**Kick-off: solar powered car kit**

A distributor of school science supplies wants a solar powered car that children of ten and over build themselves and then race. Schools send back the whole kit if one part breaks or won't fit, and the distributor reviews our listing every year. It has to go together first time and survive a classroom. Plan for 30,000 kits a year.

What it must do:

- Carry the panel the distributor already stocks: 65 x 27 x 2.5 mm, 1.5 V, 0.22 W. In full sun the car must move off by itself on a smooth, level floor.
- Run indoors on one ordinary 1.5 V household cell. The child picks sun or cell, or stops the car.
- Go no faster than 3 m/s, so that a child can catch it.
- Run straight, or in a curve the child sets by hand, down to a circle 1 m across. The setting must hold during a run.
- Fit, built, in a storage tray 190 x 85 x 60 mm, and weigh no more than 100 g without the cell.
- Keep 2 mm clear of the floor, because playgrounds have grit.
- Take a child's hand pressing down with 50 N on the middle of the panel, and a 5 N finger push on whatever selects the supply.
- Meet EN 71-1 and EN IEC 62115.

The child has a screwdriver, small spanners or sockets and a table. There is no soldering and no liquid glue.

We are a small toy maker. Our toolroom can't build a mould with more than two side slides. Two people pack the kits, so no part may need matching or adjusting before it goes in the box.

## Design

**What the sun leaves me**

The panel gives 0.22 W at 1.5 V, so about 0.15 A. That settles the motor. An ordinary toy motor takes an amp or more to start, and the panel would sag without turning it. I choose a bought 260-size motor with a low-current winding: 4,500 rpm free, and 1 mN·m at 0.35 A stalled. On 0.15 A it makes 0.15/0.35 x 1 = 0.43 mN·m, say 0.4 after friction.

The car is 87 g without its cell, which weighs 0.85 N, on rear tyres 36.5 mm across. With the wheels straight on the motor shaft, the push is 0.4/18.25 = 0.022 N, under 3 % of the weight. The free speed is 4,500/60 x π x 0.0365 = 8.6 m/s. Both are wrong, and one reduction cures both. With 9 teeth driving 33 at an assumed 80 % efficiency, the axle gets 0.4 x 3.67 x 0.8 = 1.17 mN·m. That is 0.064 N at the floor, 7.5 % of the weight, and the free speed falls to 2.35 m/s.

**Motor along the car, and a mesh nobody sets**

A motor lying across the car with spur gears is the obvious layout. At module 0.6 these teeth put the shafts 0.6 x 42/2 = 12.6 mm apart, but the can's radius and the axle's already add up to 13 mm. So the motor lies lengthwise and its pinion drives a face gear on the axle. The 24 mm can rests on the deck, 6.25 mm above the floor, which puts its shaft at 18.25 mm, exactly axle height. The gear's 10.5 mm radius clears the deck by 1.5 mm.

The teeth engage only 1.15 mm deep, and a child can't be asked to adjust that. Two chocks on the base centre the can and a stop sets how far back it slides. A fork on the same moulding runs in a groove in the gear's boss. The fork is 1.5 mm thick and the groove 1.7 mm wide, so the axle floats 0.2 mm. Motor and gear are both placed by one piece, and screw clearances don't enter into it. Two identical steel holders clamp the can, drawn together by one cross screw.

The pinion is acetal and the gear nylon, both moulded. The gear is pressed on a short knurl up to a collar on the axle.

**Where the panel and the cell go**

Leaving the front beam room to swing, about 56 mm of deck is free ahead of the motor. An AAA holder is 52 mm long and fits. An AA cell with the same end room needs 58 mm and adds roughly 12 g. Stretching the car to the tray's 190 mm would give about 77 mm there, but panel and cell in line need at least 27 + 52 = 79 mm. Side by side they could fit, but a hand on the panel would then press on the middle of the base. So the panel goes up on a stand.

If the stand stood halfway between the axles, 50 N would bend the base with 50 x 113/4 = 1,410 N·mm. The base is 36 mm wide and 1.5 mm thick there, which gives 105 MPa, and ABS stands about 40. I put the stand over the rear axle and let its two uprights carry the axle as well. The hand load then runs down the uprights into the wheels and leaves little for the base.

Each upright takes 25 N. Counted at its 8 mm top width over its full 37.75 mm, a 1.5 mm ABS plate with both ends held upright buckles at π² x 2,200 x 2.25/37.75² = 34 N. On the same count 1 mm gives only 10 N. The carrier on top is also 1.5 mm. Its plate alone would see 55 MPa in the middle, but the tab that holds the switch hangs from its rear edge and stiffens it there. How much has still to be worked out, with the hand 3.5 mm ahead of the uprights. Beyond the tab's ends the plate sees 25 x 7.25/6.75 = 27 MPa.

The axle overhangs 15.25 mm from upright to wheel. On a 2 mm shaft that is 25 x 15.25/0.785 = 485 MPa, so its 23MnB4 steel must be hardened to class 8.8, which yields at 640 MPa. The model doesn't say so yet. It runs in plain 2.2 mm holes in the uprights.

**Steering by hand**

Separate stub axles with a tie rod steer better but add several small moving pieces to a child's build. I use one beam on a central M2 screw. One nut sets the friction and a second locks it. The nuts are the thin 1 mm kind, so a 6 mm screw is enough. Standard nuts would need an 8 mm screw, whose tip would strike the front axle.

A 1 m circle needs atan(113/500) = 13° of steering, and the tyres meet the base only at 25°. With all four wheels pressed fast on their axles the tyres would scrub. On that circle it would cost about 0.8 x 0.85 x 71/1,000 = 0.048 N of the sun's 0.064 N, and the circle is asked for on the sun too. So the right wheel on each axle runs loose in a 2.2 mm bore, and a cap pressed on the axle's end keeps it there. The slip then rubs at the axle's 1 mm radius instead of at the tyre, which costs at most 0.048 x 1/13.25 = 0.004 N.

Only the left rear wheel drives. It carries at least a quarter of the weight and grips with 0.8 x 0.21 = 0.17 N, well over the sun's push. Whether the car still runs straight with one rear wheel driving is to be tested.

**Making it 30,000 times**

Base, beam, uprights and carrier are ABS mouldings with a 1.5 mm wall, and the first three have 1° of draft on their edges. Of these only the carrier needs a slide. The polypropylene wheels and the face gear take two each for their grooves. The loose wheels come from the same moulds with another core pin, and a plain insert where the fixed ones get their dimple. They and their caps are red, so that a child can tell them from the fixed white ones. The caps need no slide. The tyres are compression-moulded rubber.

One steel angle bracket does every corner: two carry the front axle and four hold the uprights. That makes 180,000 a year, which suits a progressive die. The uprights also have tenons in the base and carrier, so two screws per corner can't let them swivel. The motor holders are stamped and formed from strip. The axles are cold-formed wire, knurled under the fixed wheels and the caps, the tubes are cut from extrusion and the foam pads are die cut. Motor, panel, cell holder, fuse, centre-off switch, screws and nuts are bought.

**Leads and building order**

We solder the leads to the units before packing, with a resettable fuse between the cell holder's plus contact and its lead. The switch's common goes to the motor, and its outer lugs to cell and panel, so the plus sides of the two supplies never meet. The child twists three joints and pushes a soft tube over each, then ties the slack. No lead crosses the steering.

The beam and front axle go on first. The face gear is pressed on the bare axle, which then drops into place with both uprights. Next the motor slides back into mesh and is clamped. The switch is bolted to the loose carrier, where its nuts can be reached, and then the carrier goes on. Panel and cell holder stick on with foam tape. Then come the rear wheels. The left one, and the cap of the loose right one, are each pressed against the axle's other end, so the frame takes none of the force. The leads are joined last. Cell and tyres can be changed without tools.

**Check against the memo**

- Stocked panel: met, drawn at its 65 x 27 x 2.5 mm.
- Going together first time, and surviving a classroom: to be tested.
- Tray: met, 169 x 80 x 50 mm in 190 x 85 x 60 mm.
- Mass: met, 87 g against 100 g.
- Floor clearance: 2.35 mm as drawn under the holders' screw heads. Those screws point up, because 8 mm screws pointing down would touch the floor. Play at the axles and loose wheels can take 0.2 mm. To keep the 2 mm, tyres and mouldings must stay within the other 0.15 mm, a tolerance I have yet to set.
- Top speed: met, 2.35 m/s unloaded, and 2.35 x 1.65/1.5 = 2.6 m/s on a fresh cell, against 3 m/s.
- Moving off in full sun: to be tested; 0.064 N is available.
- Sun, cell or stop: met, with a three-position switch.
- Running on the cell: to be tested. One AAA gives 1 x 3.67 x 0.8/18.25 = 0.16 N from standstill, less what the fuse takes.
- 1 m circle: the steering angle is met. Driving it is to be tested, on the cell and on the sun, which has 0.064 - 0.004 = 0.060 N left for it.
- Steering holds its setting: to be tested.
- Running straight: to be tested, as only the left rear wheel drives.
- 50 N on the middle of the panel: to be tested. The sums leave about a third in hand on the uprights. A push on the panel's end puts 50 x 52.75/40.5 = 65 N on one upright, which buckles at 34 N. To survive that, the uprights must be 2 mm thick, for 34 x (2/1.5)³ = 81 N, and the axle thicker too.
- 5 N on the switch: met for the tab, whose root sees 5 x 3.7/9.75 = 2 MPa when pushed fore and aft, and for the uprights, which see 2.5 x 18.9/3 = 16 MPa when it is pushed sideways, against 40. The bought switch's own end stops are to be tested.
- Tools, no soldering, no liquid glue: met, except that pressing by hand is to be tested. The fixed wheels and the face gear need an estimated 65 N, up to 107 N with the tightest parts, and the caps no more, as they are pressed over 2.4 mm instead of 3.2 mm. That needs trying with ten-year-olds.
- Two slides at most, and no matching by the packers: met.
- EN 71-1 and EN IEC 62115: to be tested. The gears are open, but at the pinion's 2.7 mm radius a stalled motor pushes the teeth with only 1/2.7 = 0.37 N, too little to hurt a finger. A stalled motor draws 0.35 A through leads good for 1 A, but a wrongly twisted joint could short the cell. So the fuse on the holder's plus contact carries 0.5 A and trips by 1 A. It gets hot when it trips, so its disc stands 0.8 mm clear of the holder. How hot it gets, and what it takes from the cell's voltage, are to be measured. A finger can reach it, so it needs a guard, which isn't drawn yet. The cell lifts out by hand: if EN IEC 62115 forbids that, the holder needs a screwed cover.

design.py (build123d, millimetres) builds the pieces and their assembly, and ends with product, the parts list, where each made piece names the folder of its shop programs. Its other words: bodies: what moves as one, the first standing still; joins: how the copies of a body hold; joints: a tree, each at 0 in the pose drawn; holds_by: the pair that keeps a setting, or hand, or load; stops: copies that meet at the end of a range; couples: gears, screws, belts and cables; rolls: how it runs on the floor; cables: drawn only; order: each copy with the way it comes from, and how far; show: about six seconds of the product at work; along: threaded on before the wire is fixed; in_place: wound, tied or threaded where it sits; yearly: how many are made in a year; spec: the ratings, loads, sizes and flows of such a product; drives: what moves each axis; tolerances: datums, sizes and fits that matter, by piece. Part 1 of 2:

FILE: design.py
"""Solar dragster kit. x runs rearward from the front axle, z up from the floor; the car's left is -y."""

import math

from build123d import *


# Layout
WHEELBASE = 113
FRONT_TRACK = 46
REAR_TRACK = 71
FRONT_TYRE_D = 26.5
REAR_TYRE_D = 36.5
MOTOR_D = 24
PLATE = 1.5  # wall of base, beam, uprights and carrier
DRAFT = 1
EDGE_R = 0.3
FRONT_Z = FRONT_TYRE_D / 2
REAR_Z = REAR_TYRE_D / 2
DECK_Z = REAR_Z - MOTOR_D / 2  # the can lies on the deck between its chocks, which sets its shaft at axle height
BELLY_Z = DECK_Z - PLATE
BEAM_Z = DECK_Z + PLATE
STEER = 25  # each way, until a tyre meets the base. The right wheel on each axle runs loose, so that the tyres don't scrub in a turn

# Screws: ISO 7045 pan heads and ISO 4032 nuts
M2_HOLE = 2.2
M3_HOLE = 3.2
M2_NUT_H = 1.6
PIVOT_NUT_H = 1  # ISO 4035: the pivot's pair is thin, to pass under the front axle
SHORT_SCREW = 4  # ends at its nut's face, out of the way of the bracket's other nut
PIVOT_SCREW = 6
FOOT_SCREW = 8
CROSS_SCREW = 22

# Base
NOSE_X = -37.5
NOSE_W, NOSE_TIP_W = 8.5, 4.6
NOSE_R = 2.8
WING_FRONT_X = -30.5
WING_REAR_X = -20
WING_SPAN = 53
EAR_X = -14
EAR_W = 3.5
EAR_ROOT_Y = 18.5
NECK_W = 11
WAIST_X, WAIST_W, WAIST_R = 32, 23.5, 200
SHOULDER_X, SHOULDER_W = 67.5, 41.5
DECK_X, DECK_W = 72, 55.5
HIP_X, TAIL_W, HIP_R = 107, 46.5, 20
TAIL_X = 124
CORNER_R = 1.5
DECK_R = 3
CRADLE_L, CRADLE_W = 20, 11.5  # two chocks that centre the motor's can
CHOCK_W, CHOCK_H = 2, 1.2
CAN_STOP_T, CAN_STOP_H = 1.2, 2.5
FORK_FOOT_W, FORK_TOP_W = 9, 7.5  # the fork that keeps the face gear in mesh
FORK_SLOT = 4.5
FORK_OVER = 1  # its prongs above the axle's centre
FORK_DRAFT = 0.5
ROOT_R = 0.4  # of fork and cradle
FORK_PLAY = 0.2  # in the gear's groove: the rear axle's end float

# Angle brackets and front beam
BRACKET_T = 0.8
BRACKET_W = 6.5
SHORT_LEG_HOLE = FRONT_Z - BEAM_Z  # from the outside of the other leg
LONG_LEG_HOLE = 6.5  # a 6 mm socket passes the short leg's screw by 1 mm
BRACKET_END = 2.5  # beyond each hole
SHORT_LEG, LONG_LEG = SHORT_LEG_HOLE + BRACKET_END, LONG_LEG_HOLE + BRACKET_END
BRACKET_BEND_R = 0.8
BRACKET_CORNER_R = 2
BEAM_L = 37
BEAM_W = 11
BEAM_CORNER_R = 1
FRONT_BRACKET_Y = BEAM_L / 2
FRONT_BOLT_Y = FRONT_BRACKET_Y - LONG_LEG_HOLE

# Uprights and panel carrier
UPRIGHT_Y = 19.5  # inner face
UPRIGHT_TOP_Z = 44
UPRIGHT_FOOT_W = 16
UPRIGHT_TOP_W = 8
UPRIGHT_KNEE = 11  # the taper starts this far above the deck
UPRIGHT_R, UPRIGHT_KNEE_R = 1, 20
BRACKET_BOLT_Y = UPRIGHT_Y - SHORT_LEG_HOLE
TENON_W, TENON_L, TENON_R = 4, 1.4, 0.5  # at foot and top of each upright
TENON_PLAY = 0.1  # in its mortise
CARRIER_L = 46
CARRIER_W = 18
TAB_L = 26  # the tab that carries the switch
TAB_H = 7.5
TAB_DRAFT = 0.5

# Axles, wheels and tubes
AXLE_D = 2
AXLE_HOLE = 2.2
AXLE_CHAMFER = 0.3
KNURL_PITCH = 0.5  # DIN 82 RAA, whose crests stand half a pitch over the blank's diameter
KNURL_L = 3.8  # under each fixed wheel, and 3 under the hub caps: rolled on a necked end, so that the crests stay within AXLE_D
SEAT_D, SEAT_L = AXLE_D + KNURL_PITCH / 2, 2.6  # crests of the face gear's knurl, rolled on the full wire
COLLAR_D, COLLAR_T, COLLAR_R = 3.8, 0.8, 0.2  # the face gear's stop
PRESS = 0.1  # of fixed wheels, hub caps and face gear on the crests
BORE_SCATTER, CREST_SCATTER = 0.035, 0.03  # each way, on the pressed bores and on the knurls
SLIP_BORE = 2.1  # guides a hub on the plain shank
PILOT_L = 1.2  # of SLIP_BORE in a wheel
HUB_FLOOR = 0.5  # the blind bore stops the axle this far outside the tyre's middle
LEAD_IN = 0.3
CORD = 2.5  # tyre section
TYRE_GRIP = 0.3  # the groove's floor stretches the tyre's radius by this much
WHEEL_W = 4
GROOVE = 0.45  # from the rim's lips to the groove's floor
RIM_DEPTH = 1.6
DISH = 0.4  # recess of the outer face, round a boss
FRONT_DISH_D, REAR_DISH_D, WHEEL_BOSS_D = 17, 20, 7
WEB, WEB_R = 1.8, 0.6
HUB_D = 4.6
DIMPLE_D, DIMPLE = 2.2, 0.3  # in the boss
HUB_REACH = 4.2  # inward from the middle of the tyre
HUB_CAP_D, HUB_CAP_L = WHEEL_BOSS_D, 4.3  # keeps the loose wheel on
HUB_CAP_DEPTH = 3.3  # its blind bore stops on the axle's end
HUB_CAP_PLAY = 0.2  # to the loose wheel
LOOSE_REACH = WHEEL_W / 2 + HUB_CAP_PLAY + HUB_CAP_DEPTH  # of the axle, outward from the middle of the loose wheel's tyre
FRONT_AXLE_L = FRONT_TRACK + HUB_FLOOR + LOOSE_REACH
REAR_AXLE_L = REAR_TRACK + HUB_FLOOR + LOOSE_REACH
AXLE_SHIFT = (LOOSE_REACH - HUB_FLOOR) / 2  # of an axle's middle toward its loose wheel
SPACER_PLAY = 0.4  # each side: the tubes run free, and take a knock once the fork has sprung that far, and on the right the hub cap's play as well
SPACER_D, SPACER_BORE = 3.6, 2.2
SPACER_L = REAR_TRACK / 2 - HUB_REACH - UPRIGHT_Y - PLATE - SPACER_PLAY
SLEEVE_D, SLEEVE_BORE = 3, 1.9  # soft sleeving: it stretches 5 % over an M2 thread, and 3 % as it goes oval over two leads
MINUS_SLEEVE_D, MINUS_SLEEVE_BORE = 3.3, 2.3  # stretches 2 % over three leads
SLEEVE_L = 10
PIVOT_SLEEVE_L = PIVOT_SCREW - 2 * PLATE - 2 * PIVOT_NUT_H

# Gears: the mesh is 1.15 deep. Play and moulding shift it by 0.2 at most, which leaves a contact ratio over 1 at every radius one way, and backlash the other
MODULE = 0.6
PINION_TEETH = 9
GEAR_TEETH = 33
PRESSURE_ANGLE = 20
SHIFT = 0.3
BACKLASH = 0.25
PINION_R = MODULE * PINION_TEETH / 2
PINION_BASE_R = PINION_R * math.cos(math.radians(PRESSURE_ANGLE))
PINION_TIP_R, PINION_ROOT_R = 3.45, 2
PINION_BORE = 1.99
CRUSH_RIB_R, CRUSH_RIB_ANGLE = 0.2, 120  # a rib in the bore on each side of the flat, PRESS tight: they take up the scatter and spare the hub
PINION_DEPTH, PINION_CAP = 4.5, 1  # the blind bore stops on the shaft's end
PINION_W = PINION_DEPTH + PINION_CAP
GEAR_INNER_R = 9.5
GEAR_OUTER_R = 10.5
GEAR_TIP, GEAR_ROOT = 2.3, 3.75  # from the motor's axis
GEAR_BACK, GEAR_HUB_END = 5.5, 8  # from the motor's axis
GEAR_WEB = 1.2
SPOOL_D, SPOOL_CORE_D = 6, 3.8  # the grooved boss that runs in the base's fork
SPOOL_GROOVE = PLATE + FORK_PLAY
GEAR_NOSE = SPOOL_GROOVE / 2 + GEAR_WEB  # the face that meets the axle's collar
GEAR_FILLET = 0.12  # at the teeth's roots
OVERRUN = 0.1  # of a tooth gap past the rim

# Motor: a bought 260-size unit
MOTOR_FACE_X = 96.5  # closed end of the can
MOTOR_L = 27
MOTOR_ROLL = 20  # the terminals lean to the right
CAN_L = 24.5
CAN_WALL = 0.6
CAN_BOSS_D, BOSS_H = 6.2, 2
CAN_TAB_W, CAN_TAB_L, CAN_TAB_HOOK = 2.5, 0.8, 1
MAGNET_STOP = 1
MAGNET_SPRING_WIRE = 0.8
CAP_WALL, CAP_SPIGOT = 1.2, 2
CAP_BOSS_D = 7.5
CAP_EDGE_R = 0.6
CAP_VENT_D, CAP_VENT_R = 1.5, 7
POST_D, POST_OUT = 3.6, 0.5
SHAFT_OUT = 10
SHAFT_FLAT, SHAFT_FLAT_L = 1.5, 5  # across the D-cut, and its length
BUSH_D, BUSH_BORE, BUSH_L = 5, 2.04, 2
MAGNET_BORE, MAGNET_ARC = 16.8, 130
MAGNET_Z, MAGNET_L = -3, 14
CORE_D, CORE_Z, CORE_L = 16, -6, 8
CORE_HUB_D, POLE_W, SHOE_T, SHOE_GAP = 5, 2.4, 1.1, 2
POLES = 3
INSULATOR_T = 0.5
COIL_FROM, COIL_TO, COIL_BUILD = 2.8, 6, 1.8
COMMUTATOR_D, COMMUTATOR_Z, COMMUTATOR_L = 4, -18.5, 6
SEGMENT_T, SEGMENT_GAP = 0.25, 8  # the gap in degrees
RISER_R, RISER_W = 4, 0.8
RING_D, RING_T = 6, 0.8
BRUSH_Z, BRUSH_W, BRUSH_T = -22.5, 1.6, 0.15
TERMINAL_R, TERMINAL_ANGLE = 9, 35
TERMINAL_OUT = 1.5
THRUST_D = 4
ROTOR_FLOAT = 0.2

# Motor holders
STRIP = 0.6
CLAMP_X = 94
CLAMP_W = 17
CLAMP_GAP = 15  # between the tabs
CLAMP_TOE_Y = 19.5
CLAMP_BOLT_Y = 16
CLAMP_CROSS_Z = 33
CLAMP_TOP_Z = 38.5
CLAMP_FOLD_R = 0.6
CLAMP_NECK_R = 1
CLAMP_FLAT = 0.8  # straight between two bends
CLAMP_CORNER_R = 1
CLAMP_PINCH = 0.04  # the springy jaws are curved this much tighter than the can
CLAMP_R = MOTOR_D / 2 - CLAMP_PINCH

# Solar panel: a bought unit
PANEL_X = 109.5
PANEL_L, PANEL_W, PANEL_T = 65, 27, 2.5
PANEL_EDGE_R = 1.3
PANEL_BORDER = 1.5
CELLS, CELL_T, CELL_GAP = 3, 0.3, 0.3
FINGERS, FINGER_W = 3, 0.2  # on each cell
RIBBON_W, RIBBON_T = 1.5, 0.05
SOLDER_Y, SOLDER_D, SOLDER_T = 27, 4, 0.3

# Foam tape
PANEL_TAPE = 2  # lifts the panel over the carrier's screw heads
HOLDER_TAPE = 1
PAD_CORNER_R = 1
PANEL_PAD = 16, 22
HOLDER_PAD = 25, 10

# Battery holder: a bought unit for one AAA cell, IEC R03, 10.5 x 44.5
HOLDER_X = 37.5
HOLDER_L, HOLDER_W, HOLDER_H = 52, 13, 12
HOLDER_SIDE_H = 8
HOLDER_END = 1.2
HOLDER_RAMP, HOLDER_RAMP_H, HOLDER_RAMP_R = 6, 10, 10
HOLDER_TOP_R = 3
HOLDER_BED_D = 11
HOLDER_AXIS = 7.5
RIVET_D, RIVET_BORE = 2, 1.4
RIVET_HEAD_D, RIVET_CURL_D, RIVET_T = 4, 3.2, 0.5
SPRING_L, SPRING_TURNS, SPRING_WIRE = 10, 5, 0.6  # a cell presses it to 4.6
SPRING_FOOT_D, SPRING_TIP_D = 8, 5

# Resettable fuse: a bought disc with two legs, soldered to the holder's plus contact
FUSE_D, FUSE_T = 8, 3
FUSE_GAP = 0.8  # from the tray: the disc gets hot when it trips
FUSE_PITCH, FUSE_WIRE = 5, 0.6
FUSE_OFF, FUSE_LEG = 5, 1.6  # from the rivet's axis to the disc's middle, and to the legs' ends

# Slide switch: a bought single-pole ON-OFF-ON with ears and three detents
SWITCH_Z = 40.3
SWITCH_PITCH = 19
SWITCH_EARS, SWITCH_W, SWITCH_SKIN = 23.5, 5.8, 0.4
SWITCH_L, SWITCH_H, WAFER_T = 10.6, 5, 1
KNOB, KNOB_H = 3, 5
THROW = 2  # each way from off
LUG_L, LUG_W, LUG_EYE, LUG_PITCH = 3, 1.8, 0.9, 3.5
BRIDGE_L, BRIDGE_W = 5, 2  # at off it is 0.8 clear of both outer lugs
SLIDER_PLAY = 0.05
KNOB_SLOT = 7.8, 3.6  # in the carrier

# Wiring
LEAD_D = 1.2
STRAND_D = 0.38  # the 28 AWG conductor
LEAD_NIP = 0.02  # leads that lie together flatten each other by this much
BUNDLE_FROM, BUNDLE_TO = Vector(43.5, 6, 36.5), Vector(80, 12.5, 37.5)
BUNDLE_D = 5.1
BUNDLE_L = (BUNDLE_TO - BUNDLE_FROM).length
SLEEVE_SLOT = -45  # round the bundle, from its top toward the left
GRIP_L, GRIP_TURNS = 4, 0.5  # of the leads' insulation inside a sleeve
TWIST_L, TWIST_TURNS = 5, 3  # of their bared ends
TIE_W, TIE_T, TIE_TURNS = 3.5, 0.4, 3.25
SUN_SPLICE, SUN_SPLICE_WAY = Vector(55, 10, 15.5), (1, 0.35, 0)  # beside the battery holder
MINUS_SPLICE = Vector(101.6, -19, 45.3)  # under the panel

BOTTOM = Align.CENTER, Align.CENTER, Align.MIN
TOP = Align.CENTER, Align.CENTER, Align.MAX


def rounded(corners):
    """A sketch through corners (x, y, radius); a radius of 0 stays sharp."""
    with BuildSketch() as outline:
        with BuildLine():
            Polyline([(x, y) for x, y, _ in corners], close=True)
        make_face()
        for x, y, radius in corners:
            if radius:
                fillet(outline.vertices().sort_by_distance((x, y, 0))[0], radius)
    return outline.sketch


def sector(inner, outer, angle):
    """A sketch of part of a ring, centred on +x."""
    with BuildSketch() as ring:
        Circle(outer)
        Circle(inner, mode=Mode.SUBTRACT)
        Polygon((0, 0), *[polar(3 * outer, k * angle / 2) for k in (-1, 0, 1)], align=None, mode=Mode.INTERSECT)
    return ring.sketch


def polar(radius, angle):
    return radius * math.cos(math.radians(angle)), radius * math.sin(math.radians(angle))


def tube(outside, bore, length):
    with BuildPart() as piece:
        with BuildSketch():
            Circle(outside / 2)
            Circle(bore / 2, mode=Mode.SUBTRACT)
        extrude(amount=length)
    return piece.part


# ---------------------------------------------------------------- frame


def mortise():
    """The room for an upright's tenon: its flared mouth on z = 0, its depth toward -z."""
    with BuildPart() as room:
        Box(TENON_W + TENON_PLAY, PLATE + TENON_PLAY, PLATE, align=TOP)
        with BuildSketch(Plane.XY.offset(-LEAD_IN)):
            Rectangle(TENON_W + TENON_PLAY, PLATE + TENON_PLAY)
        with BuildSketch():
            Rectangle(TENON_W + TENON_PLAY + LEAD_IN, PLATE + TENON_PLAY + LEAD_IN)
        loft()
    return room.part


def rib(root, tip, height, nose=0):
    """The section of a rib that stands on y = 0: its thickness at root and tip, a chamfer at its nose, and a foot that is sunk into the plate."""
    toe = root / 2 + 1.1 * ROOT_R
    half = [(toe, -PLATE / 2, 0), (toe, 0, 0), (root / 2, 0, ROOT_R), *([(tip / 2, height - 2 * nose, 0)] if nose else []), (tip / 2 - nose, height, 0)]
    return rounded(half + [(-x, y, r) for x, y, r in half[::-1]])


def cradle():
    # Stands on z = 0. The can slides along two chocks until its closed end meets the stop at x = 0
    with BuildPart() as seat:
        with BuildSketch(Plane.YZ):
            add(rib(CRADLE_W, CRADLE_W, CHOCK_H))
            with Locations((0, MOTOR_D / 2)):
                Circle(MOTOR_D / 2, mode=Mode.SUBTRACT)
            Rectangle(CRADLE_W - 2 * CHOCK_W, 2 * CHOCK_H, align=(Align.CENTER, Align.MIN), mode=Mode.SUBTRACT)
        extrude(amount=-CRADLE_L)
        with BuildSketch(Plane.XZ), Locations((CAN_STOP_T / 2, 0)):
            add(rib(CAN_STOP_T, CAN_STOP_T, CAN_STOP_H))
        extrude(amount=CRADLE_W / 2, both=True)
    return seat.part


def fork():
    # Stands on z = 0, in line with the cradle. It is PLATE thick where the gear's groove begins
    centre = REAR_Z - DECK_Z
    top, lean = centre + FORK_OVER, math.tan(math.radians(FORK_DRAFT))
    root = PLATE + 2 * (centre - SPOOL_D / 2) * lean
    with BuildPart() as blade:
        with BuildSketch(Plane.YZ):
            add(rib(root, root - 2 * top * lean, top, LEAD_IN))
        extrude(amount=FORK_FOOT_W, both=True)
        with BuildSketch(Plane.XZ):
            add(rib(FORK_FOOT_W, FORK_TOP_W, top))
            with Locations((0, centre)):
                Circle(FORK_SLOT / 2, mode=Mode.SUBTRACT)
                Polygon((-FORK_SLOT / 2, 0), (FORK_SLOT / 2, 0), (FORK_SLOT / 2 + LEAD_IN, FORK_OVER), (-FORK_SLOT / 2 - LEAD_IN, FORK_OVER), align=None, mode=Mode.SUBTRACT)
        extrude(amount=2 * PLATE, both=True, mode=Mode.INTERSECT)
    return blade.part


def make_base():
    """Underside on z = 0, origin at the beam's pivot."""
    half = [
        (NOSE_X, NOSE_TIP_W / 2, NOSE_R),
        (WING_FRONT_X, NOSE_W / 2, CORNER_R),
        (WING_FRONT_X, WING_SPAN / 2, CORNER_R),
        (EAR_X, WING_SPAN / 2, CORNER_R),
        (EAR_X, WING_SPAN / 2 - EAR_W, CORNER_R),
        (WING_REAR_X, EAR_ROOT_Y, DECK_R),
        (WING_REAR_X, NECK_W / 2, CORNER_R),
        (WAIST_X, WAIST_W / 2, WAIST_R),
        (SHOULDER_X, SHOULDER_W / 2, DECK_R),
        (DECK_X, DECK_W / 2, DECK_R),
        (HIP_X, TAIL_W / 2, HIP_R),
        (TAIL_X, TAIL_W / 2, DECK_R),
    ]
    with BuildPart() as base:
        with BuildSketch(Plane.XY.offset(PLATE)):
            add(rounded([(x, -y, r) for x, y, r in half] + half[::-1]))
        extrude(amount=-PLATE, taper=DRAFT)
        Hole(M2_HOLE / 2)  # pivot
        with Locations((CLAMP_X, 0)), GridLocations(0, 2 * CLAMP_BOLT_Y, 1, 2):
            Hole(M3_HOLE / 2)  # motor holders
        with Locations((WHEELBASE, 0)), GridLocations(0, 2 * BRACKET_BOLT_Y, 1, 2):
            Hole(M2_HOLE / 2)  # brackets of the uprights
        with Locations((WHEELBASE, 0, PLATE)):
            add(fork())
            with GridLocations(0, 2 * UPRIGHT_Y + PLATE, 1, 2):
                add(mortise(), mode=Mode.SUBTRACT)
        with Locations((MOTOR_FACE_X, 0, PLATE)):
            add(cradle())
    return base.part


def make_beam():
    with BuildPart() as beam:
        with BuildSketch(Plane.XY.offset(PLATE)):
            RectangleRounded(BEAM_W, BEAM_L, BEAM_CORNER_R)
        extrude(amount=-PLATE, taper=DRAFT)
        with GridLocations(0, FRONT_BOLT_Y, 1, 3):
            Hole(M2_HOLE / 2)  # pivot and both brackets
    return beam.part


def make_upright():
    """Lies flat, with the shoulders of its foot on y = 0."""
    height = UPRIGHT_TOP_Z - DECK_Z
    half = [
        (TENON_W / 2, -TENON_L, TENON_R), (TENON_W / 2, 0, 0),
        (UPRIGHT_FOOT_W / 2, 0, UPRIGHT_R), (UPRIGHT_FOOT_W / 2, UPRIGHT_KNEE, UPRIGHT_KNEE_R), (UPRIGHT_TOP_W / 2, height, UPRIGHT_R),
        (TENON_W / 2, height, 0), (TENON_W / 2, height + TENON_L, TENON_R),
    ]
    with BuildPart() as upright:
        with BuildSketch(Plane.XY.offset(PLATE)):
            add(rounded(half + [(-x, y, r) for x, y, r in half[::-1]]))
        extrude(amount=-PLATE, taper=DRAFT)
        with Locations((0, LONG_LEG_HOLE), (0, height - LONG_LEG_HOLE)):
            Hole(M2_HOLE / 2)
        with Locations((0, REAR_Z - DECK_Z)):
            Hole(AXLE_HOLE / 2)  # plain bearing of the rear axle
    return upright.part


def make_carrier():
    # Underside on z = 0. The tab at its rear edge takes the switch
    seat, middle = CARRIER_W / 2 - PLATE, SWITCH_Z - UPRIGHT_TOP_Z
    lean = math.tan(math.radians(TAB_DRAFT))
    taper = TAB_H * math.tan(math.radians(3 * DRAFT))
    with BuildPart() as carrier:
        with BuildSketch(Plane.YZ.offset(CARRIER_W / 2)):
            Polygon((-TAB_L / 2, 0), (taper - TAB_L / 2, -TAB_H), (TAB_L / 2 - taper, -TAB_H), (TAB_L / 2, 0), align=None)
            fillet(vertices().group_by(Axis.Y)[0], CORNER_R)
        extrude(amount=-2 * PLATE)
        split(bisect_by=Plane((seat, 0, middle), z_dir=(1, 0, lean)))
        with BuildSketch():
            RectangleRounded(CARRIER_W, CARRIER_L, CORNER_R)
        extrude(amount=PLATE)
        with GridLocations(0, 2 * BRACKET_BOLT_Y, 1, 2):
            Hole(M2_HOLE / 2)
        with GridLocations(0, 2 * UPRIGHT_Y + PLATE, 1, 2):
            add(mortise(), rotation=(180, 0, 0), mode=Mode.SUBTRACT)
        with BuildSketch(Plane((CARRIER_W / 2, 0, middle), x_dir=(0, 1, 0), z_dir=(1, 0, 0))):
            RectangleRounded(*KNOB_SLOT, EDGE_R)
            with GridLocations(SWITCH_PITCH, 0, 2, 1):
                Circle(M2_HOLE / 2)
        extrude(amount=-2 * PLATE, mode=Mode.SUBTRACT)
    return carrier.part


def make_bracket():
    """The heel lies along x; the short leg points to +y, the long one to +z."""
    with BuildPart() as bracket:
        with BuildSketch(Plane.YZ):
            add(rounded([(0, 0, BRACKET_BEND_R + BRACKET_T), (SHORT_LEG, 0, 0), (SHORT_LEG, BRACKET_T, 0),
                         (BRACKET_T, BRACKET_T, BRACKET_BEND_R), (BRACKET_T, LONG_LEG, 0), (0, LONG_LEG, 0)]))
        extrude(amount=BRACKET_W / 2, both=True)
        fillet(bracket.edges().filter_by(Axis.Z).group_by(Axis.Y)[-1] + bracket.edges().filter_by(Axis.Y).group_by(Axis.Z)[-1], BRACKET_CORNER_R)
        with Locations((0, SHORT_LEG_HOLE, 0), Location((0, 0, LONG_LEG_HOLE), (90, 0, 0))):
            Hole(M2_HOLE / 2)
    return bracket.part


def clamp_path():
    """The holder's section about the can's axis: centres of its fold and neck, and the angles from +y at which its arc begins and ends."""
    fold_reach, neck_reach = CLAMP_R + STRIP + CLAMP_FOLD_R, CLAMP_R + STRIP + CLAMP_NECK_R
    fold_z, neck_y = STRIP + CLAMP_FOLD_R - MOTOR_D / 2, CLAMP_GAP / 2 + STRIP + CLAMP_NECK_R
    fold = Vector(math.sqrt(fold_reach**2 + CLAMP_FLAT**2 - fold_z**2), fold_z)
    neck = Vector(neck_y, math.sqrt(neck_reach**2 + CLAMP_FLAT**2 - neck_y**2))
    begin = math.degrees(math.atan2(fold.Y, fold.X) + math.atan(CLAMP_FLAT / fold_reach))
    end = math.degrees(math.atan2(neck.Y, neck.X) - math.atan(CLAMP_FLAT / neck_reach))
    return fold, neck, begin, end


def make_motor_holder():
    """Origin on the can's axis, which runs along x; the foot points to +y."""
    fold, neck, begin, end = clamp_path()
    can, top = MOTOR_D / 2, CLAMP_TOP_Z - REAR_Z
    with BuildPart() as holder:
        with BuildSketch(Plane.YZ):
            with BuildLine():
                for off in (0, STRIP):  # the face toward deck and can, then the outer face
                    fold_r, neck_r = CLAMP_FOLD_R + STRIP - off, CLAMP_NECK_R + STRIP - off
                    foot = Line((CLAMP_TOE_Y, off - can), (fold.X, off - can))
                    heel = RadiusArc(foot @ 1, fold - Vector(polar(fold_r, begin)), fold_r)
                    shin = Line(heel @ 1, polar(CLAMP_R + off, begin))
                    belly = RadiusArc(shin @ 1, polar(CLAMP_R + off, end), -CLAMP_R - off)
                    chest = Line(belly @ 1, neck - Vector(polar(neck_r, end)))
                    throat = RadiusArc(chest @ 1, (CLAMP_GAP / 2 + off, neck.Y), neck_r)
                    Line(throat @ 1, (CLAMP_GAP / 2 + off, top))
                Line((CLAMP_TOE_Y, -can), (CLAMP_TOE_Y, STRIP - can))
                Line((CLAMP_GAP / 2, top), (CLAMP_GAP / 2 + STRIP, top))
            make_face()
        extrude(amount=CLAMP_W / 2, both=True)
        fillet(holder.edges().filter_by(Axis.Z).group_by(Axis.Y)[-1] + holder.edges().filter_by(Axis.Y).group_by(Axis.Z)[-1], CLAMP_CORNER_R)
        with Locations((0, CLAMP_BOLT_Y, -can), Location((0, CLAMP_GAP / 2, CLAMP_CROSS_Z - REAR_Z), (90, 0, 0))):
            Cylinder(M3_HOLE / 2, 3 * STRIP, mode=Mode.SUBTRACT)
    return holder.part


def pad(size, thickness):
    with BuildPart() as tape:
        with BuildSketch():
            RectangleRounded(*size, PAD_CORNER_R)
        extrude(amount=thickness)
    return tape.part


def make_panel_pad():
    return pad(PANEL_PAD, PANEL_TAPE)


def make_holder_pad():
    return pad(HOLDER_PAD, HOLDER_TAPE)


# ---------------------------------------------------------------- running gear


def wheel(tyre_d, dish_d, loose=False):
    """Axis z, outer face up, the tyre's middle on z = 0. A loose wheel is bored through to run on the axle."""
    floor = tyre_d / 2 - CORD + TYRE_GRIP
    rim, face, hub, bore, pilot = floor + GROOVE, WHEEL_W / 2, HUB_D / 2, (AXLE_D - PRESS) / 2, SLIP_BORE / 2
    outer, inner, well = face - DISH, face - DISH - WEB, rim - RIM_DEPTH
    lean = math.tan(math.radians(2 * DRAFT))
    if loose:
        run = AXLE_HOLE / 2
        inside = [(run, LEAD_IN - HUB_REACH, 0), (run + LEAD_IN, -HUB_REACH, 0)]
        middle = [(run, face, 0)]
    else:
        inside = [
            (0, HUB_FLOOR, 0), (bore, HUB_FLOOR, 0), (bore, PILOT_L + LEAD_IN - HUB_REACH, 0), (pilot, PILOT_L - HUB_REACH, 0),
            (pilot, LEAD_IN - HUB_REACH, 0), (pilot + LEAD_IN, -HUB_REACH, 0),
        ]
        middle = [(DIMPLE_D / 2, face, 0), (DIMPLE_D / 2 - DIMPLE, face - DIMPLE, 0), (0, face - DIMPLE, 0)]
    with BuildPart() as disc:
        with BuildSketch(Plane.XZ):
            add(rounded([
                *inside,
                (hub - HUB_REACH * lean, -HUB_REACH, 0), (hub, inner, WEB_R),
                (well, inner, WEB_R), (well + face * lean, -face, EDGE_R), (rim, -face, EDGE_R),
                (rim, face, EDGE_R), (dish_d / 2 + DISH, face, 0), (dish_d / 2, outer, WEB_R),
                (WHEEL_BOSS_D / 2, outer, WEB_R), (WHEEL_BOSS_D / 2 - DISH, face, 0),
                *middle,
            ]))
            with Locations((floor + CORD / 2, 0)):
                Circle(CORD / 2, mode=Mode.SUBTRACT)  # tyre groove
        revolve(axis=Axis.Z)
    return disc.part


def make_front_wheel():
    return wheel(FRONT_TYRE_D, FRONT_DISH_D)


def make_rear_wheel():
    return wheel(REAR_TYRE_D, REAR_DISH_D)


def make_front_loose_wheel():
    return wheel(FRONT_TYRE_D, FRONT_DISH_D, loose=True)


def make_rear_loose_wheel():
    return wheel(REAR_TYRE_D, REAR_DISH_D, loose=True)


def make_hub_cap():
    # Axis z, the face toward the loose wheel on z = 0
    bore, pilot, guide = (AXLE_D - PRESS) / 2, SLIP_BORE / 2, PILOT_L / 2
    lean = math.tan(math.radians(2 * DRAFT))
    with BuildPart() as cap:
        with BuildSketch(Plane.XZ):
            add(rounded([
                (0, HUB_CAP_DEPTH, 0), (bore, HUB_CAP_DEPTH, 0), (bore, guide + LEAD_IN, 0), (pilot, guide, 0),
                (pilot, LEAD_IN, 0), (pilot + LEAD_IN, 0, 0), (HUB_CAP_D / 2, 0, 0),
                (HUB_CAP_D / 2 - HUB_CAP_L * lean, HUB_CAP_L, WEB_R), (0, HUB_CAP_L, 0),
            ]))
        revolve(axis=Axis.Z)
    return cap.part


def tyre(outside):
    with BuildPart() as ring:
        Torus((outside - CORD) / 2, CORD / 2)
    return ring.part


def make_front_tyre():
    return tyre(FRONT_TYRE_D)


def make_rear_tyre():
    return tyre(REAR_TYRE_D)


def axle(length):
    with BuildPart() as shaft:
        with Locations((0, 0, AXLE_SHIFT)):  # the +z end passes through the loose wheel into its cap
            Cylinder(AXLE_D / 2, length)
        chamfer(shaft.edges().filter_by(GeomType.CIRCLE), AXLE_CHAMFER)
    return shaft.part


def make_front_axle():
    # Knurled under the fixed wheel and the hub cap; the knurls are drawn plain, at their crests
    return axle(FRONT_AXLE_L)


def make_rear_axle():
    # Ends as on the front axle. The face gear slips over the -z end and is pressed along the short knurled seat up to the collar
    seat = GEAR_NOSE - SEAT_L
    with BuildPart() as shaft:
        add(axle(REAR_AXLE_L))
        with BuildSketch(Plane.XZ):
            add(rounded([
                (0, seat, 0), (AXLE_D / 2, seat, 0), (SEAT_D / 2, seat + LEAD_IN, 0), (SEAT_D / 2, GEAR_NOSE, 0),
                (COLLAR_D / 2, GEAR_NOSE, COLLAR_R), (COLLAR_D / 2, GEAR_NOSE + COLLAR_T, COLLAR_R), (0, GEAR_NOSE + COLLAR_T, 0),
            ]))
        revolve(axis=Axis.Z)
    return shaft.part


def make_spacer_tube():
    return tube(SPACER_D, SPACER_BORE, SPACER_L)


def make_splice_sleeve():
    return tube(SLEEVE_D, SLEEVE_BORE, SLEEVE_L)


def make_minus_sleeve():
    return tube(MINUS_SLEEVE_D, MINUS_SLEEVE_BORE, SLEEVE_L)


def make_pivot_sleeve():
    return tube(SLEEVE_D, SLEEVE_BORE, PIVOT_SLEEVE_L)


def pinion_half_tooth(radius):
    """Half the angle, in radians, of a pinion tooth at that radius."""
    involute = lambda angle: math.tan(angle) - angle
    pressure = math.radians(PRESSURE_ANGLE)
    at_pitch = (math.pi / 2 + 2 * SHIFT * math.tan(pressure)) / PINION_TEETH
    return at_pitch + involute(pressure) - involute(math.acos(min(PINION_BASE_R / radius, 1)))


def d_cut(diameter):
    """A sketch of the motor shaft's end, with its flat toward +x."""
    with BuildSketch() as section:
        Circle(diameter / 2)
        with Locations((SHAFT_FLAT - AXLE_D / 2, 0)):
            Rectangle(AXLE_D, AXLE_D, align=(Align.MIN, Align.CENTER), mode=Mode.SUBTRACT)
    return section.sketch


def make_pinion():
    # Axis z, a tooth on +x. It goes on the shaft by its face on z = 0; the closed end is chamfered to slide into mesh
    radii = [PINION_BASE_R + (PINION_TIP_R - PINION_BASE_R) * (k / 4) ** 1.5 for k in range(5)]
    with BuildSketch() as tooth:
        with BuildLine():
            for side in (-1, 1):
                flank = Spline([polar(r, side * math.degrees(pinion_half_tooth(r))) for r in radii])
                Line((0, 0), flank @ 0)
            tip = flank @ 1
            ThreePointArc(tip, (PINION_TIP_R, 0), (tip.X, -tip.Y))
        make_face()
    with BuildPart() as pinion:
        with BuildSketch():
            Circle(PINION_ROOT_R)
            with PolarLocations(0, PINION_TEETH):
                add(tooth.sketch)
            fillet([v for v in vertices() if PINION_ROOT_R + 0.01 > math.hypot(v.X, v.Y) and abs(v.Y) > 0.01], 0.3 * MODULE)
        extrude(amount=PINION_W)
        with BuildSketch(Plane.XZ), Locations((PINION_TIP_R, PINION_W)):
            RegularPolygon(PINION_CAP / 2, 4)
        revolve(axis=Axis.Z, mode=Mode.SUBTRACT)
        extrude(d_cut(PINION_BORE), amount=PINION_DEPTH, mode=Mode.SUBTRACT)
        chamfer(pinion.faces().sort_by(Axis.Z)[0].inner_wires()[0].edges(), LEAD_IN)
        with BuildSketch(Plane.XY.offset(PINION_DEPTH)), Locations(*[polar((AXLE_D - PRESS) / 2 + CRUSH_RIB_R, side * CRUSH_RIB_ANGLE) for side in (-1, 1)]):
            Circle(CRUSH_RIB_R)
        extrude(amount=2 * LEAD_IN - PINION_DEPTH)
    return pinion.part


def face_gap_section(radius):
    """At each radius the face gear is the rack that rolls on the pinion there. Corners of a gap: (across, height, radius)."""
    rolling = radius * PINION_TEETH / GEAR_TEETH
    slope = math.tan(math.acos(PINION_BASE_R / rolling))
    half = rolling * pinion_half_tooth(rolling) + BACKLASH / 2
    side = [(half - (depth - rolling) * slope, -depth, r) for depth, r in ((GEAR_ROOT, GEAR_FILLET), (GEAR_TIP - OVERRUN / 2, 0))]
    return side + [(-x, y, r) for x, y, r in side[::-1]]


def make_face_gear():
    """Axis z, teeth up, a tooth gap on +x. The origin is where the motor's axis crosses."""
    bore, seat, hub, web = SLIP_BORE / 2, (SEAT_D - PRESS) / 2, HUB_D / 2, GEAR_WEB - GEAR_BACK
    spool, core, cheek, step = SPOOL_D / 2, SPOOL_CORE_D / 2, SPOOL_GROOVE / 2, GEAR_NOSE - SEAT_L - LEAD_IN
    lean = math.tan(math.radians(2 * DRAFT))
    with BuildPart() as gap:
        for radius in (GEAR_INNER_R - OVERRUN, GEAR_OUTER_R + OVERRUN / 2):
            with BuildSketch(Plane.YZ.offset(radius)):
                add(rounded(face_gap_section(radius)))
        loft(ruled=True)
    with BuildPart() as gear:
        with BuildSketch(Plane.XZ):
            add(rounded([
                (bore, LEAD_IN - GEAR_HUB_END, 0), (bore + LEAD_IN, -GEAR_HUB_END, 0),
                (hub - (GEAR_HUB_END - GEAR_BACK) * lean, -GEAR_HUB_END, 0), (hub, -GEAR_BACK, GEAR_WEB / 3),
                (GEAR_OUTER_R, -GEAR_BACK, 0), (GEAR_OUTER_R, -GEAR_TIP, 0),
                (GEAR_INNER_R, -GEAR_TIP, 0), (GEAR_INNER_R, web, GEAR_WEB / 3),
                (spool - (web + cheek) * lean, web, GEAR_WEB / 3), (spool, -cheek, 0), (core, -cheek, EDGE_R),
                (core, cheek, EDGE_R), (spool, cheek, 0), (spool, GEAR_NOSE, EDGE_R),
                (seat + LEAD_IN, GEAR_NOSE, 0), (seat, GEAR_NOSE - LEAD_IN, 0), (seat, step, 0), (bore, step - LEAD_IN, 0),
            ]))
        revolve(axis=Axis.Z)
        with PolarLocations(0, GEAR_TEETH):
            add(gap.part, mode=Mode.SUBTRACT)
    return gear.part


# ---------------------------------------------------------------- motor: the can's closed end on z = 0, shaft to +z, terminals toward +y

CAN_BORE_R = MOTOR_D / 2 - CAN_WALL
CAP_FLOOR_Z = CAP_WALL - MOTOR_L
REAR_BUSH_Z = CAP_FLOOR_Z - BUSH_L
FRONT_BUSH_Z = BOSS_H - CAN_WALL - BUSH_L


def can_tabs():
    """The two tabs that are bent over the cap."""
    knee, tip = -CAN_L - CAN_TAB_L, CAN_BORE_R - CAN_TAB_HOOK
    with BuildPart() as tabs:
        with BuildSketch(Plane.XZ):
            Polygon((MOTOR_D / 2, -CAN_L), (CAN_BORE_R, -CAN_L), (CAN_BORE_R, knee), (tip, knee), (tip, knee - CAN_WALL), (MOTOR_D / 2, knee - CAN_WALL), align=None)
            mirror(about=Plane.YZ)
        extrude(amount=CAN_TAB_W / 2, both=True)
        Cylinder(MOTOR_D / 2, 2 * MOTOR_L, mode=Mode.INTERSECT)
    return tabs.part


def make_motor_can():
    with BuildPart() as can:
        with BuildSketch(Plane.XZ):
            add(rounded([
                (MOTOR_D / 2, -CAN_L, 0), (MOTOR_D / 2, 0, 2 * CAN_WALL), (CAN_BOSS_D / 2, 0, 0), (CAN_BOSS_D / 2, BOSS_H, CAN_WALL),
                (AXLE_D * 0.75, BOSS_H, 0), (AXLE_D * 0.75, BOSS_H - CAN_WALL, 0), (BUSH_D / 2, BOSS_H - CAN_WALL, 0),
                (BUSH_D / 2, -CAN_WALL, 0), (CAN_BORE_R, -CAN_WALL, CAN_WALL), (CAN_BORE_R, -CAN_L, 0),
            ]))
        revolve(axis=Axis.Z)
        add(can_tabs())
        with BuildSketch(Plane.XY.offset(MAGNET_Z - MAGNET_L / 4)):  # stop between the magnets
            add(sector(CAN_BORE_R - MAGNET_STOP, CAN_BORE_R + CAN_WALL / 2, 180 - MAGNET_ARC), rotation=-90)
        extrude(amount=-MAGNET_L / 2)
    return can.part


def make_motor_magnet():
    # Ferrite arc
    with BuildPart() as magnet:
        with BuildSketch(Plane.XY.offset(MAGNET_Z)):
            add(sector(MAGNET_BORE / 2, CAN_BORE_R, MAGNET_ARC))
        extrude(amount=-MAGNET_L)
    return magnet.part


def make_magnet_spring():
    # Wire hairpin that pushes both magnets against the can's stop
    wire, middle = MAGNET_SPRING_WIRE / 2, (MAGNET_BORE / 2 + CAN_BORE_R) / 2
    x, y = polar(middle, MAGNET_ARC / 2 + math.degrees(math.asin(wire / middle)))
    bow = MAGNET_Z - MAGNET_L + x
    with BuildPart() as spring:
        with BuildLine(Plane.XZ.offset(-y)) as path:
            Line((x, MAGNET_Z), (x, bow))
            ThreePointArc((x, bow), (0, bow - x), (-x, bow))
            Line((-x, bow), (-x, MAGNET_Z))
        with BuildSketch(Plane.XY.offset(MAGNET_Z)), Locations((x, y)):
            Circle(wire)
        sweep(path=path.line)
    return spring.part


def make_motor_bush():
    # Oil-filled sintered bearing
    return tube(BUSH_D, BUSH_BORE, BUSH_L)


def make_motor_brush():
    """Sprung leaf on the +x side, as fitted; its tail is the terminal. It is cranked to bear on the commutator opposite the other, on the magnets' axis."""
    way, touch, lean = 90 - TERMINAL_ANGLE, COMMUTATOR_D / 2, math.radians(TERMINAL_ANGLE)
    knee = Vector(touch, touch / math.tan(lean))
    root, across = Vector(polar(TERMINAL_R + BRUSH_W / 2, way)), Vector(polar(BRUSH_T, way - 90))
    with BuildPart() as brush:
        with BuildSketch(Plane.XY.offset(BRUSH_Z)):
            Polygon((touch, -BRUSH_W), (touch + BRUSH_T, -BRUSH_W), knee + Vector(BRUSH_T, -BRUSH_T * math.tan(lean / 2)), root + across, root, knee, align=None)
        extrude(amount=BRUSH_W / 2, both=True)
        with BuildSketch(Plane.XY.offset(BRUSH_Z)), PolarLocations(TERMINAL_R, 1, start_angle=way):
            Rectangle(BRUSH_W, BRUSH_T, align=(Align.CENTER, Align.MAX))
        extrude(amount=-BRUSH_Z - MOTOR_L - TERMINAL_OUT)
    return brush.part


def make_motor_other_brush():
    with BuildPart() as brush:
        add(make_motor_brush())
        mirror(about=Plane.YZ, mode=Mode.REPLACE)
    return brush.part


def make_motor_cap():
    boss_end, spigot_end = -MOTOR_L - BOSS_H, CAP_SPIGOT - CAN_L
    posts = [(*polar(TERMINAL_R, 90 + side * TERMINAL_ANGLE), 0) for side in (-1, 1)]
    with BuildPart() as cap:
        with BuildSketch(Plane.XZ):
            add(rounded([
                (AXLE_D * 0.6, boss_end, 0), (CAP_BOSS_D / 2, boss_end, CAP_EDGE_R), (CAP_BOSS_D / 2, -MOTOR_L, 0), (MOTOR_D / 2, -MOTOR_L, CAP_EDGE_R),
                (MOTOR_D / 2, -CAN_L, 0), (CAN_BORE_R, -CAN_L, 0), (CAN_BORE_R, spigot_end, 0), (CAN_BORE_R - CAP_WALL, spigot_end, 0),
                (CAN_BORE_R - CAP_WALL, CAP_FLOOR_Z, 0), (BUSH_D / 2, CAP_FLOOR_Z, 0), (BUSH_D / 2, REAR_BUSH_Z, 0), (AXLE_D * 0.6, REAR_BUSH_Z, 0),
            ]))
        revolve(axis=Axis.Z)
        with BuildSketch(Plane.XY.offset(-MOTOR_L - POST_OUT)), Locations(*posts):  # posts that hold the brushes
            Circle(POST_D / 2)
        extrude(amount=MOTOR_L + POST_OUT + BRUSH_Z - BRUSH_W / 2)
        add([make_motor_brush(), make_motor_other_brush(), can_tabs()], mode=Mode.SUBTRACT)
        with Locations((0, 0, -CAN_L - CAN_TAB_L)), GridLocations(MOTOR_D, 0, 2, 1):  # notches for the can's tabs
            Box(2 * (CAN_WALL + CAN_TAB_HOOK), CAN_TAB_W, MOTOR_L - CAN_L, align=TOP, mode=Mode.SUBTRACT)
        with PolarLocations(CAP_VENT_R, 2, start_angle=MOTOR_ROLL):  # vents
            Hole(CAP_VENT_D / 2)
    return cap.part


def make_motor_shaft():
    # Its flat drives the pinion
    with BuildPart() as shaft:
        with Locations((0, 0, SHAFT_OUT)):
            Cylinder(AXLE_D / 2, SHAFT_OUT + MOTOR_L + BOSS_H, align=TOP)
        chamfer(shaft.edges().filter_by(GeomType.CIRCLE), AXLE_CHAMFER)
        with Locations((SHAFT_FLAT - AXLE_D / 2, 0, SHAFT_OUT)):
            Box(AXLE_D, AXLE_D, SHAFT_FLAT_L, align=(Align.MIN, Align.CENTER, Align.MAX), mode=Mode.SUBTRACT)
    return shaft.part


def lamination():
    with BuildSketch() as star:
        Circle(CORE_D / 2)
        Circle(CORE_D / 2 - SHOE_T, mode=Mode.SUBTRACT)
        with PolarLocations(CORE_D / 2, POLES, start_angle=180 / POLES):
            Rectangle(4 * SHOE_T, SHOE_GAP, mode=Mode.SUBTRACT)
        with PolarLocations(0, POLES):
            Rectangle((CORE_D - SHOE_T) / 2, POLE_W, align=(Align.MIN, Align.CENTER))
        Circle(CORE_HUB_D / 2)
        Circle(AXLE_D / 2, mode=Mode.SUBTRACT)
    return star.sketch


def make_rotor_core():
    # Stack of three-pole laminations
    with BuildPart() as core:
        extrude(lamination(), amount=CORE_L)
    return core.part


def make_rotor_insulator():
    with BuildPart() as insulator:
        extrude(lamination(), amount=INSULATOR_T)
    return insulator.part


def make_rotor_coil():
    # Wound round the pole on +x, its middle on z = 0
    length = CORE_L + 2 * INSULATOR_T
    with BuildPart() as coil:
        with BuildSketch(Plane.YZ.offset(COIL_FROM)):
            RectangleRounded(POLE_W + 2 * COIL_BUILD, length + 2 * COIL_BUILD, COIL_BUILD)
            Rectangle(POLE_W, length, mode=Mode.SUBTRACT)
        extrude(amount=COIL_TO - COIL_FROM)
        fillet(coil.faces().sort_by(Axis.X)[-1].outer_wire().edges(), COIL_BUILD / 2)
    return coil.part


def make_commutator_hub():
    # Runs from the core's insulator to the thrust washer
    start = CORE_Z - CORE_L - INSULATOR_T
    with BuildPart() as hub:
        with Locations((0, 0, start)):
            Cylinder(CORE_HUB_D / 2, start - COMMUTATOR_Z, align=TOP)
            Cylinder(COMMUTATOR_D / 2 - SEGMENT_T, start - COMMUTATOR_Z + COMMUTATOR_L, align=TOP)
            Hole(AXLE_D / 2)
    return hub.part


def make_commutator():
    # Three copper shells, each with the riser that takes the coil ends
    with BuildPart() as segment:
        with BuildSketch(Plane.XY.offset(COMMUTATOR_Z)):
            add(sector(COMMUTATOR_D / 2 - SEGMENT_T, COMMUTATOR_D / 2, 360 / POLES - SEGMENT_GAP))
        extrude(amount=-COMMUTATOR_L)
        with Locations((COMMUTATOR_D / 2 - SEGMENT_T / 2, 0, COMMUTATOR_Z)):
            Box(RISER_R - COMMUTATOR_D / 2 + SEGMENT_T / 2, RISER_W, SEGMENT_T, align=(Align.MIN, Align.CENTER, Align.MAX))
        with Locations((RISER_R, 0, COMMUTATOR_Z - SEGMENT_T)):
            Box(SEGMENT_T, RISER_W, CORE_Z - CORE_L - INSULATOR_T - COIL_BUILD - COMMUTATOR_Z + SEGMENT_T, align=BOTTOM)
    with BuildPart() as commutator:
        with PolarLocations(0, POLES):
            add(segment.part)
    return commutator.part


def make_commutator_ring():
    return tube(RING_D, COMMUTATOR_D, RING_T)


def make_thrust_washer():
    return tube(THRUST_D, AXLE_D, COMMUTATOR_Z - COMMUTATOR_L - CAP_FLOOR_Z - ROTOR_FLOAT / 2)


def make_thrust_sleeve():
    return tube(THRUST_D, AXLE_D, FRONT_BUSH_Z - CORE_Z - INSULATOR_T - ROTOR_FLOAT / 2)


# ---------------------------------------------------------------- solar panel: back on z = 0, length along y

CELL_L = PANEL_L - 2 * PANEL_BORDER
CELL_PITCH = (PANEL_W - 2 * PANEL_BORDER + CELL_GAP) / CELLS


def make_panel_conductors():
    """Fingers along the cells, and the ribbon across them."""
    with BuildPart() as conductors:
        with BuildSketch(Plane.XY.offset(PANEL_T)):
            with GridLocations(CELL_PITCH / FINGERS, 0, CELLS * FINGERS, 1):
                Rectangle(FINGER_W, CELL_L - 1)
            Rectangle(PANEL_W - 2 * PANEL_BORDER, RIBBON_W)
        extrude(amount=RIBBON_T)
    return conductors.part


def make_panel_solder_pad():
    with BuildPart() as solder:
        Cylinder(SOLDER_D / 2, SOLDER_T, align=TOP)
    return solder.part


def make_panel_cells():
    """Three strips of silicon in series."""
    with BuildPart() as cells:
        with Locations((0, 0, PANEL_T)), GridLocations(CELL_PITCH, 0, CELLS, 1):
            Box(CELL_PITCH - CELL_GAP, CELL_L, CELL_T, align=TOP)
    return cells.part


def make_panel_board():
    with BuildPart() as board:
        with BuildSketch():
            RectangleRounded(PANEL_W, PANEL_L, PANEL_BORDER)
        extrude(amount=PANEL_T)
        fillet(board.faces().sort_by(Axis.Z)[-1].edges(), PANEL_EDGE_R)  # the epoxy's meniscus
        add(make_panel_cells(), mode=Mode.SUBTRACT)
    return board.part


# ---------------------------------------------------------------- battery holder: underside on z = 0, plus end at -x


def make_holder_tray():
    room = HOLDER_L / 2 - HOLDER_END
    with BuildPart() as tray:
        Box(HOLDER_L, HOLDER_W, HOLDER_H, align=BOTTOM)
        fillet(tray.edges().filter_by(Axis.X).group_by(Axis.Z)[-1], HOLDER_TOP_R)
        with BuildSketch(Plane.YZ), Locations((0, HOLDER_AXIS)):  # bed of the cell
            Circle(HOLDER_BED_D / 2)
            Rectangle(HOLDER_BED_D, HOLDER_H, align=(Align.CENTER, Align.MIN))
        extrude(amount=room, both=True, mode=Mode.SUBTRACT)
        with BuildSketch(Plane.XZ):  # the sides drop between the end walls
            add(rounded([(-room, HOLDER_H, 0), (-room, HOLDER_RAMP_H, 0), (HOLDER_RAMP - room, HOLDER_SIDE_H, HOLDER_RAMP_R),
                         (room - HOLDER_RAMP, HOLDER_SIDE_H, HOLDER_RAMP_R), (room, HOLDER_RAMP_H, 0), (room, HOLDER_H, 0)]))
        extrude(amount=HOLDER_W, both=True, mode=Mode.SUBTRACT)
        with Locations(Location((0, 0, HOLDER_AXIS), (0, 90, 0))):
            Hole(RIVET_D / 2)
    return tray.part


def rivet(grip):
    """Contact eyelet through an end wall, whose outer face is z = 0."""
    with BuildPart() as eyelet:
        Cylinder(RIVET_D / 2, grip, align=TOP)
        Cylinder(RIVET_CURL_D / 2, RIVET_T, align=BOTTOM)
        with Locations((0, 0, -grip)):
            Cylinder(RIVET_HEAD_D / 2, RIVET_T, align=TOP)
        fillet(eyelet.faces().sort_by(Axis.Z)[-1].edges() + eyelet.faces().sort_by(Axis.Z)[0].edges(), RIVET_T / 3)
        Hole(RIVET_BORE / 2)
    return eyelet.part


def make_plus_rivet():
    return rivet(HOLDER_END)


def make_minus_rivet():
    return rivet(HOLDER_END + SPRING_WIRE)


def make_fuse():
    """Placed like the plus contact: one leg lies on the rivet, and the lead starts from the other, above it."""
    with BuildPart() as fuse:
        with Locations((-FUSE_OFF, -FUSE_PITCH / 2, FUSE_GAP)):
            Cylinder(FUSE_D / 2, FUSE_T, align=BOTTOM)
        fillet(fuse.edges().filter_by(GeomType.CIRCLE), FUSE_T / 3)
        with Locations((FUSE_LEG, 0, RIVET_T), (FUSE_LEG, -FUSE_PITCH, RIVET_T)):
            Box(FUSE_OFF + FUSE_LEG, FUSE_WIRE, FUSE_WIRE, align=(Align.MAX, Align.CENTER, Align.MIN))
    return fuse.part


def make_holder_spring():
    """Conical minus contact, free. Its foot winds in flat to an eye under the rivet's head."""
    steps, eye, foot, tip = 12, (RIVET_D + SPRING_WIRE) / 2 + 0.05, SPRING_FOOT_D / 2, SPRING_TIP_D / 2
    flat = [(eye + (foot - eye) * (k / (2 * steps)) ** 1.7, 0) for k in range(2 * steps)]
    cone = [(foot + (tip - foot) * k / (steps * SPRING_TURNS), SPRING_L * k / (steps * SPRING_TURNS)) for k in range(steps * SPRING_TURNS + 1)]
    with BuildPart() as spring:
        with BuildLine():
            coil = Spline([(*polar(r, 360 * k / steps), z + SPRING_WIRE / 2) for k, (r, z) in enumerate(flat + cone)])
        with BuildSketch(Plane(coil @ 0, z_dir=coil % 0)):
            Circle(SPRING_WIRE / 2)
        sweep(path=coil, is_frenet=True)
    return spring.part


# ---------------------------------------------------------------- switch: seat on z = 0, knob to +z, sliding along x


def make_switch_frame():
    with BuildPart() as frame:
        with BuildSketch():
            RectangleRounded(SWITCH_EARS, SWITCH_W, 1)
            with GridLocations(SWITCH_PITCH, 0, 2, 1):
                Circle(M2_HOLE / 2, mode=Mode.SUBTRACT)
        extrude(amount=-SWITCH_SKIN)
        Box(SWITCH_L, SWITCH_W, SWITCH_H, align=TOP)
        with Locations((0, 0, -SWITCH_SKIN)):
            Box(SWITCH_L - 2 * SWITCH_SKIN, SWITCH_W - 2 * SWITCH_SKIN, SWITCH_H, align=TOP, mode=Mode.SUBTRACT)
        Box(KNOB + 2 * THROW, KNOB + 4 * SLIDER_PLAY, 4 * SWITCH_SKIN, mode=Mode.SUBTRACT)
    return frame.part


def make_switch_lug():
    with BuildPart() as lug:
        with BuildSketch(Plane.YZ), Locations((0, WAFER_T - SWITCH_H)):
            Rectangle(LUG_W, WAFER_T + LUG_L, align=(Align.CENTER, Align.MAX))
            fillet(vertices().group_by(Axis.Y)[0], LUG_W / 3)
            with Locations((0, LUG_W / 2 - WAFER_T - LUG_L)):
                Circle(LUG_EYE / 2, mode=Mode.SUBTRACT)
        extrude(amount=SWITCH_SKIN / 2, both=True)
    return lug.part

def make_switch_wafer():
    with BuildPart() as wafer:
        with Locations((0, 0, -SWITCH_H)):
            Box(SWITCH_L - 2 * SWITCH_SKIN, SWITCH_W - 2 * SWITCH_SKIN, WAFER_T, align=BOTTOM)
        with GridLocations(LUG_PITCH, 0, 3, 1):
            add(make_switch_lug(), mode=Mode.SUBTRACT)
    return wafer.part


def make_switch_contact():
    """Sprung bridge under the slider. In the middle it lies on the common lug alone; at each end it reaches one outer lug."""
    with BuildPart() as contact:
        with Locations((0, 0, WAFER_T - SWITCH_H)):
            Box(BRIDGE_L, BRIDGE_W, SWITCH_SKIN, align=BOTTOM)
    return contact.part


def make_switch_slider():
    with BuildPart() as slider:
        with Locations((0, 0, -SWITCH_SKIN - SLIDER_PLAY)):
            Box(SWITCH_L - 2 * SWITCH_SKIN - 2 * THROW, SWITCH_W - 2 * SWITCH_SKIN - 2 * SLIDER_PLAY, SWITCH_H - WAFER_T - SWITCH_SKIN - 2 * SLIDER_PLAY, align=TOP)
            Box(KNOB, KNOB, KNOB_H, align=BOTTOM)
        chamfer(slider.faces().sort_by(Axis.Z)[-1].edges(), 0.3)
        add(make_switch_contact(), mode=Mode.SUBTRACT)
    return slider.part


# ---------------------------------------------------------------- wiring and screws


def make_wire_tie():
    """Flat twist tie, wound round the bundle along z."""
    radius = (BUNDLE_D + TIE_T) / 2
    with BuildPart() as tie:
        with BuildLine():
            turns = Helix(BUNDLE_L / TIE_TURNS, BUNDLE_L, radius)
        with BuildSketch(Plane.XZ), Locations((radius, 0)):
            Rectangle(TIE_T, TIE_W)
        sweep(path=turns, is_frenet=True)
    return tie.part


def lay(leads, d):
    """How far from their common axis so many round wires lie when they touch."""
    return (d - LEAD_NIP) / 2 / math.sin(math.pi / leads)


def pigtail(leads):
    # The leads enter side by side at z = 0. The sleeve grips their insulation and covers the bared twist beyond it
    with BuildPart() as joint:
        for d, start, length, turns in ((LEAD_D, 0, GRIP_L, GRIP_TURNS), (STRAND_D, GRIP_L, TWIST_L, TWIST_TURNS)):
            with BuildSketch(mode=Mode.PRIVATE) as wires:
                with PolarLocations(lay(leads, d), leads):
                    Circle(d / 2)
                Circle(lay(leads, d) / 2 + LEAD_NIP)
            with Locations((0, 0, start)):
                add(Solid.extrude_linear_with_rotation(wires.sketch.face(), (0, 0, 0), (0, 0, length), 360 * turns))
    return joint.part


def make_twisted_joint():
    return pigtail(2)


def make_minus_joint():
    return pigtail(3)


def screw(d, length, head_d, head_h):
    """ISO 7045: the head bears on z = 0."""
    with BuildPart() as piece:
        Cylinder(head_d / 2, head_h, align=BOTTOM)
        fillet(piece.edges().group_by(Axis.Z)[-1], head_h * 0.55)
        Cylinder(d / 2, length, align=TOP)
        chamfer(piece.edges().group_by(Axis.Z)[0], d * 0.12)
        for plane in (Plane.XZ, Plane.YZ):  # cross recess
            with BuildSketch(plane):
                Polygon((-d * 0.55, head_h), (-d * 0.15, head_h * 0.3), (d * 0.15, head_h * 0.3), (d * 0.55, head_h), align=None)
            extrude(amount=d * 0.12, both=True, mode=Mode.SUBTRACT)
    return piece.part


def nut(d, flats, height):
    corner, edge = flats / math.sqrt(3), flats * 0.06
    with BuildPart() as piece:
        with BuildSketch(Plane.XZ):
            Polygon((d / 2, 0), (flats / 2, 0), (corner + 0.1, edge), (corner + 0.1, height - edge), (flats / 2, height), (d / 2, height), align=None)
        revolve(axis=Axis.Z)
        with BuildSketch():
            RegularPolygon(corner, 6)
        extrude(amount=height, mode=Mode.INTERSECT)
    return piece.part


def make_short_screw():
    return screw(2, SHORT_SCREW, 4, 1.6)


def make_pivot_screw():
    return screw(2, PIVOT_SCREW, 4, 1.6)


def make_foot_screw():
    return screw(3, FOOT_SCREW, 5.6, 2.4)


def make_cross_screw():
    return screw(3, CROSS_SCREW, 5.6, 2.4)


def make_m2_nut():
    return nut(2, 4, M2_NUT_H)


def make_pivot_nut():
    return nut(2, 4, PIVOT_NUT_H)


def make_m3_nut():
    return nut(3, 5.5, 2.4)


# ---------------------------------------------------------------- places

SIDES = -1, 1  # left, right
UP, DOWN, AFT, FORE = (0, 0, 1), (0, 0, -1), (1, 0, 0), (-1, 0, 0)


def place(origin, z_dir, x_dir=AFT):
    return Plane(origin, x_dir=x_dir, z_dir=z_dir).location


def out(side):
    return 0, side, 0


CARRIER_TOP_Z = UPRIGHT_TOP_Z + PLATE
PANEL_Z = CARRIER_TOP_Z + PANEL_TAPE
HOLDER_Z = DECK_Z + HOLDER_TAPE
SWITCH_X = WHEELBASE + CARRIER_W / 2 - PLATE

MOTOR = place((MOTOR_FACE_X, 0, REAR_Z), AFT, out(1)) * Rot(0, 0, -MOTOR_ROLL)
SHAFT = place((MOTOR_FACE_X, 0, REAR_Z), AFT, out(-1))
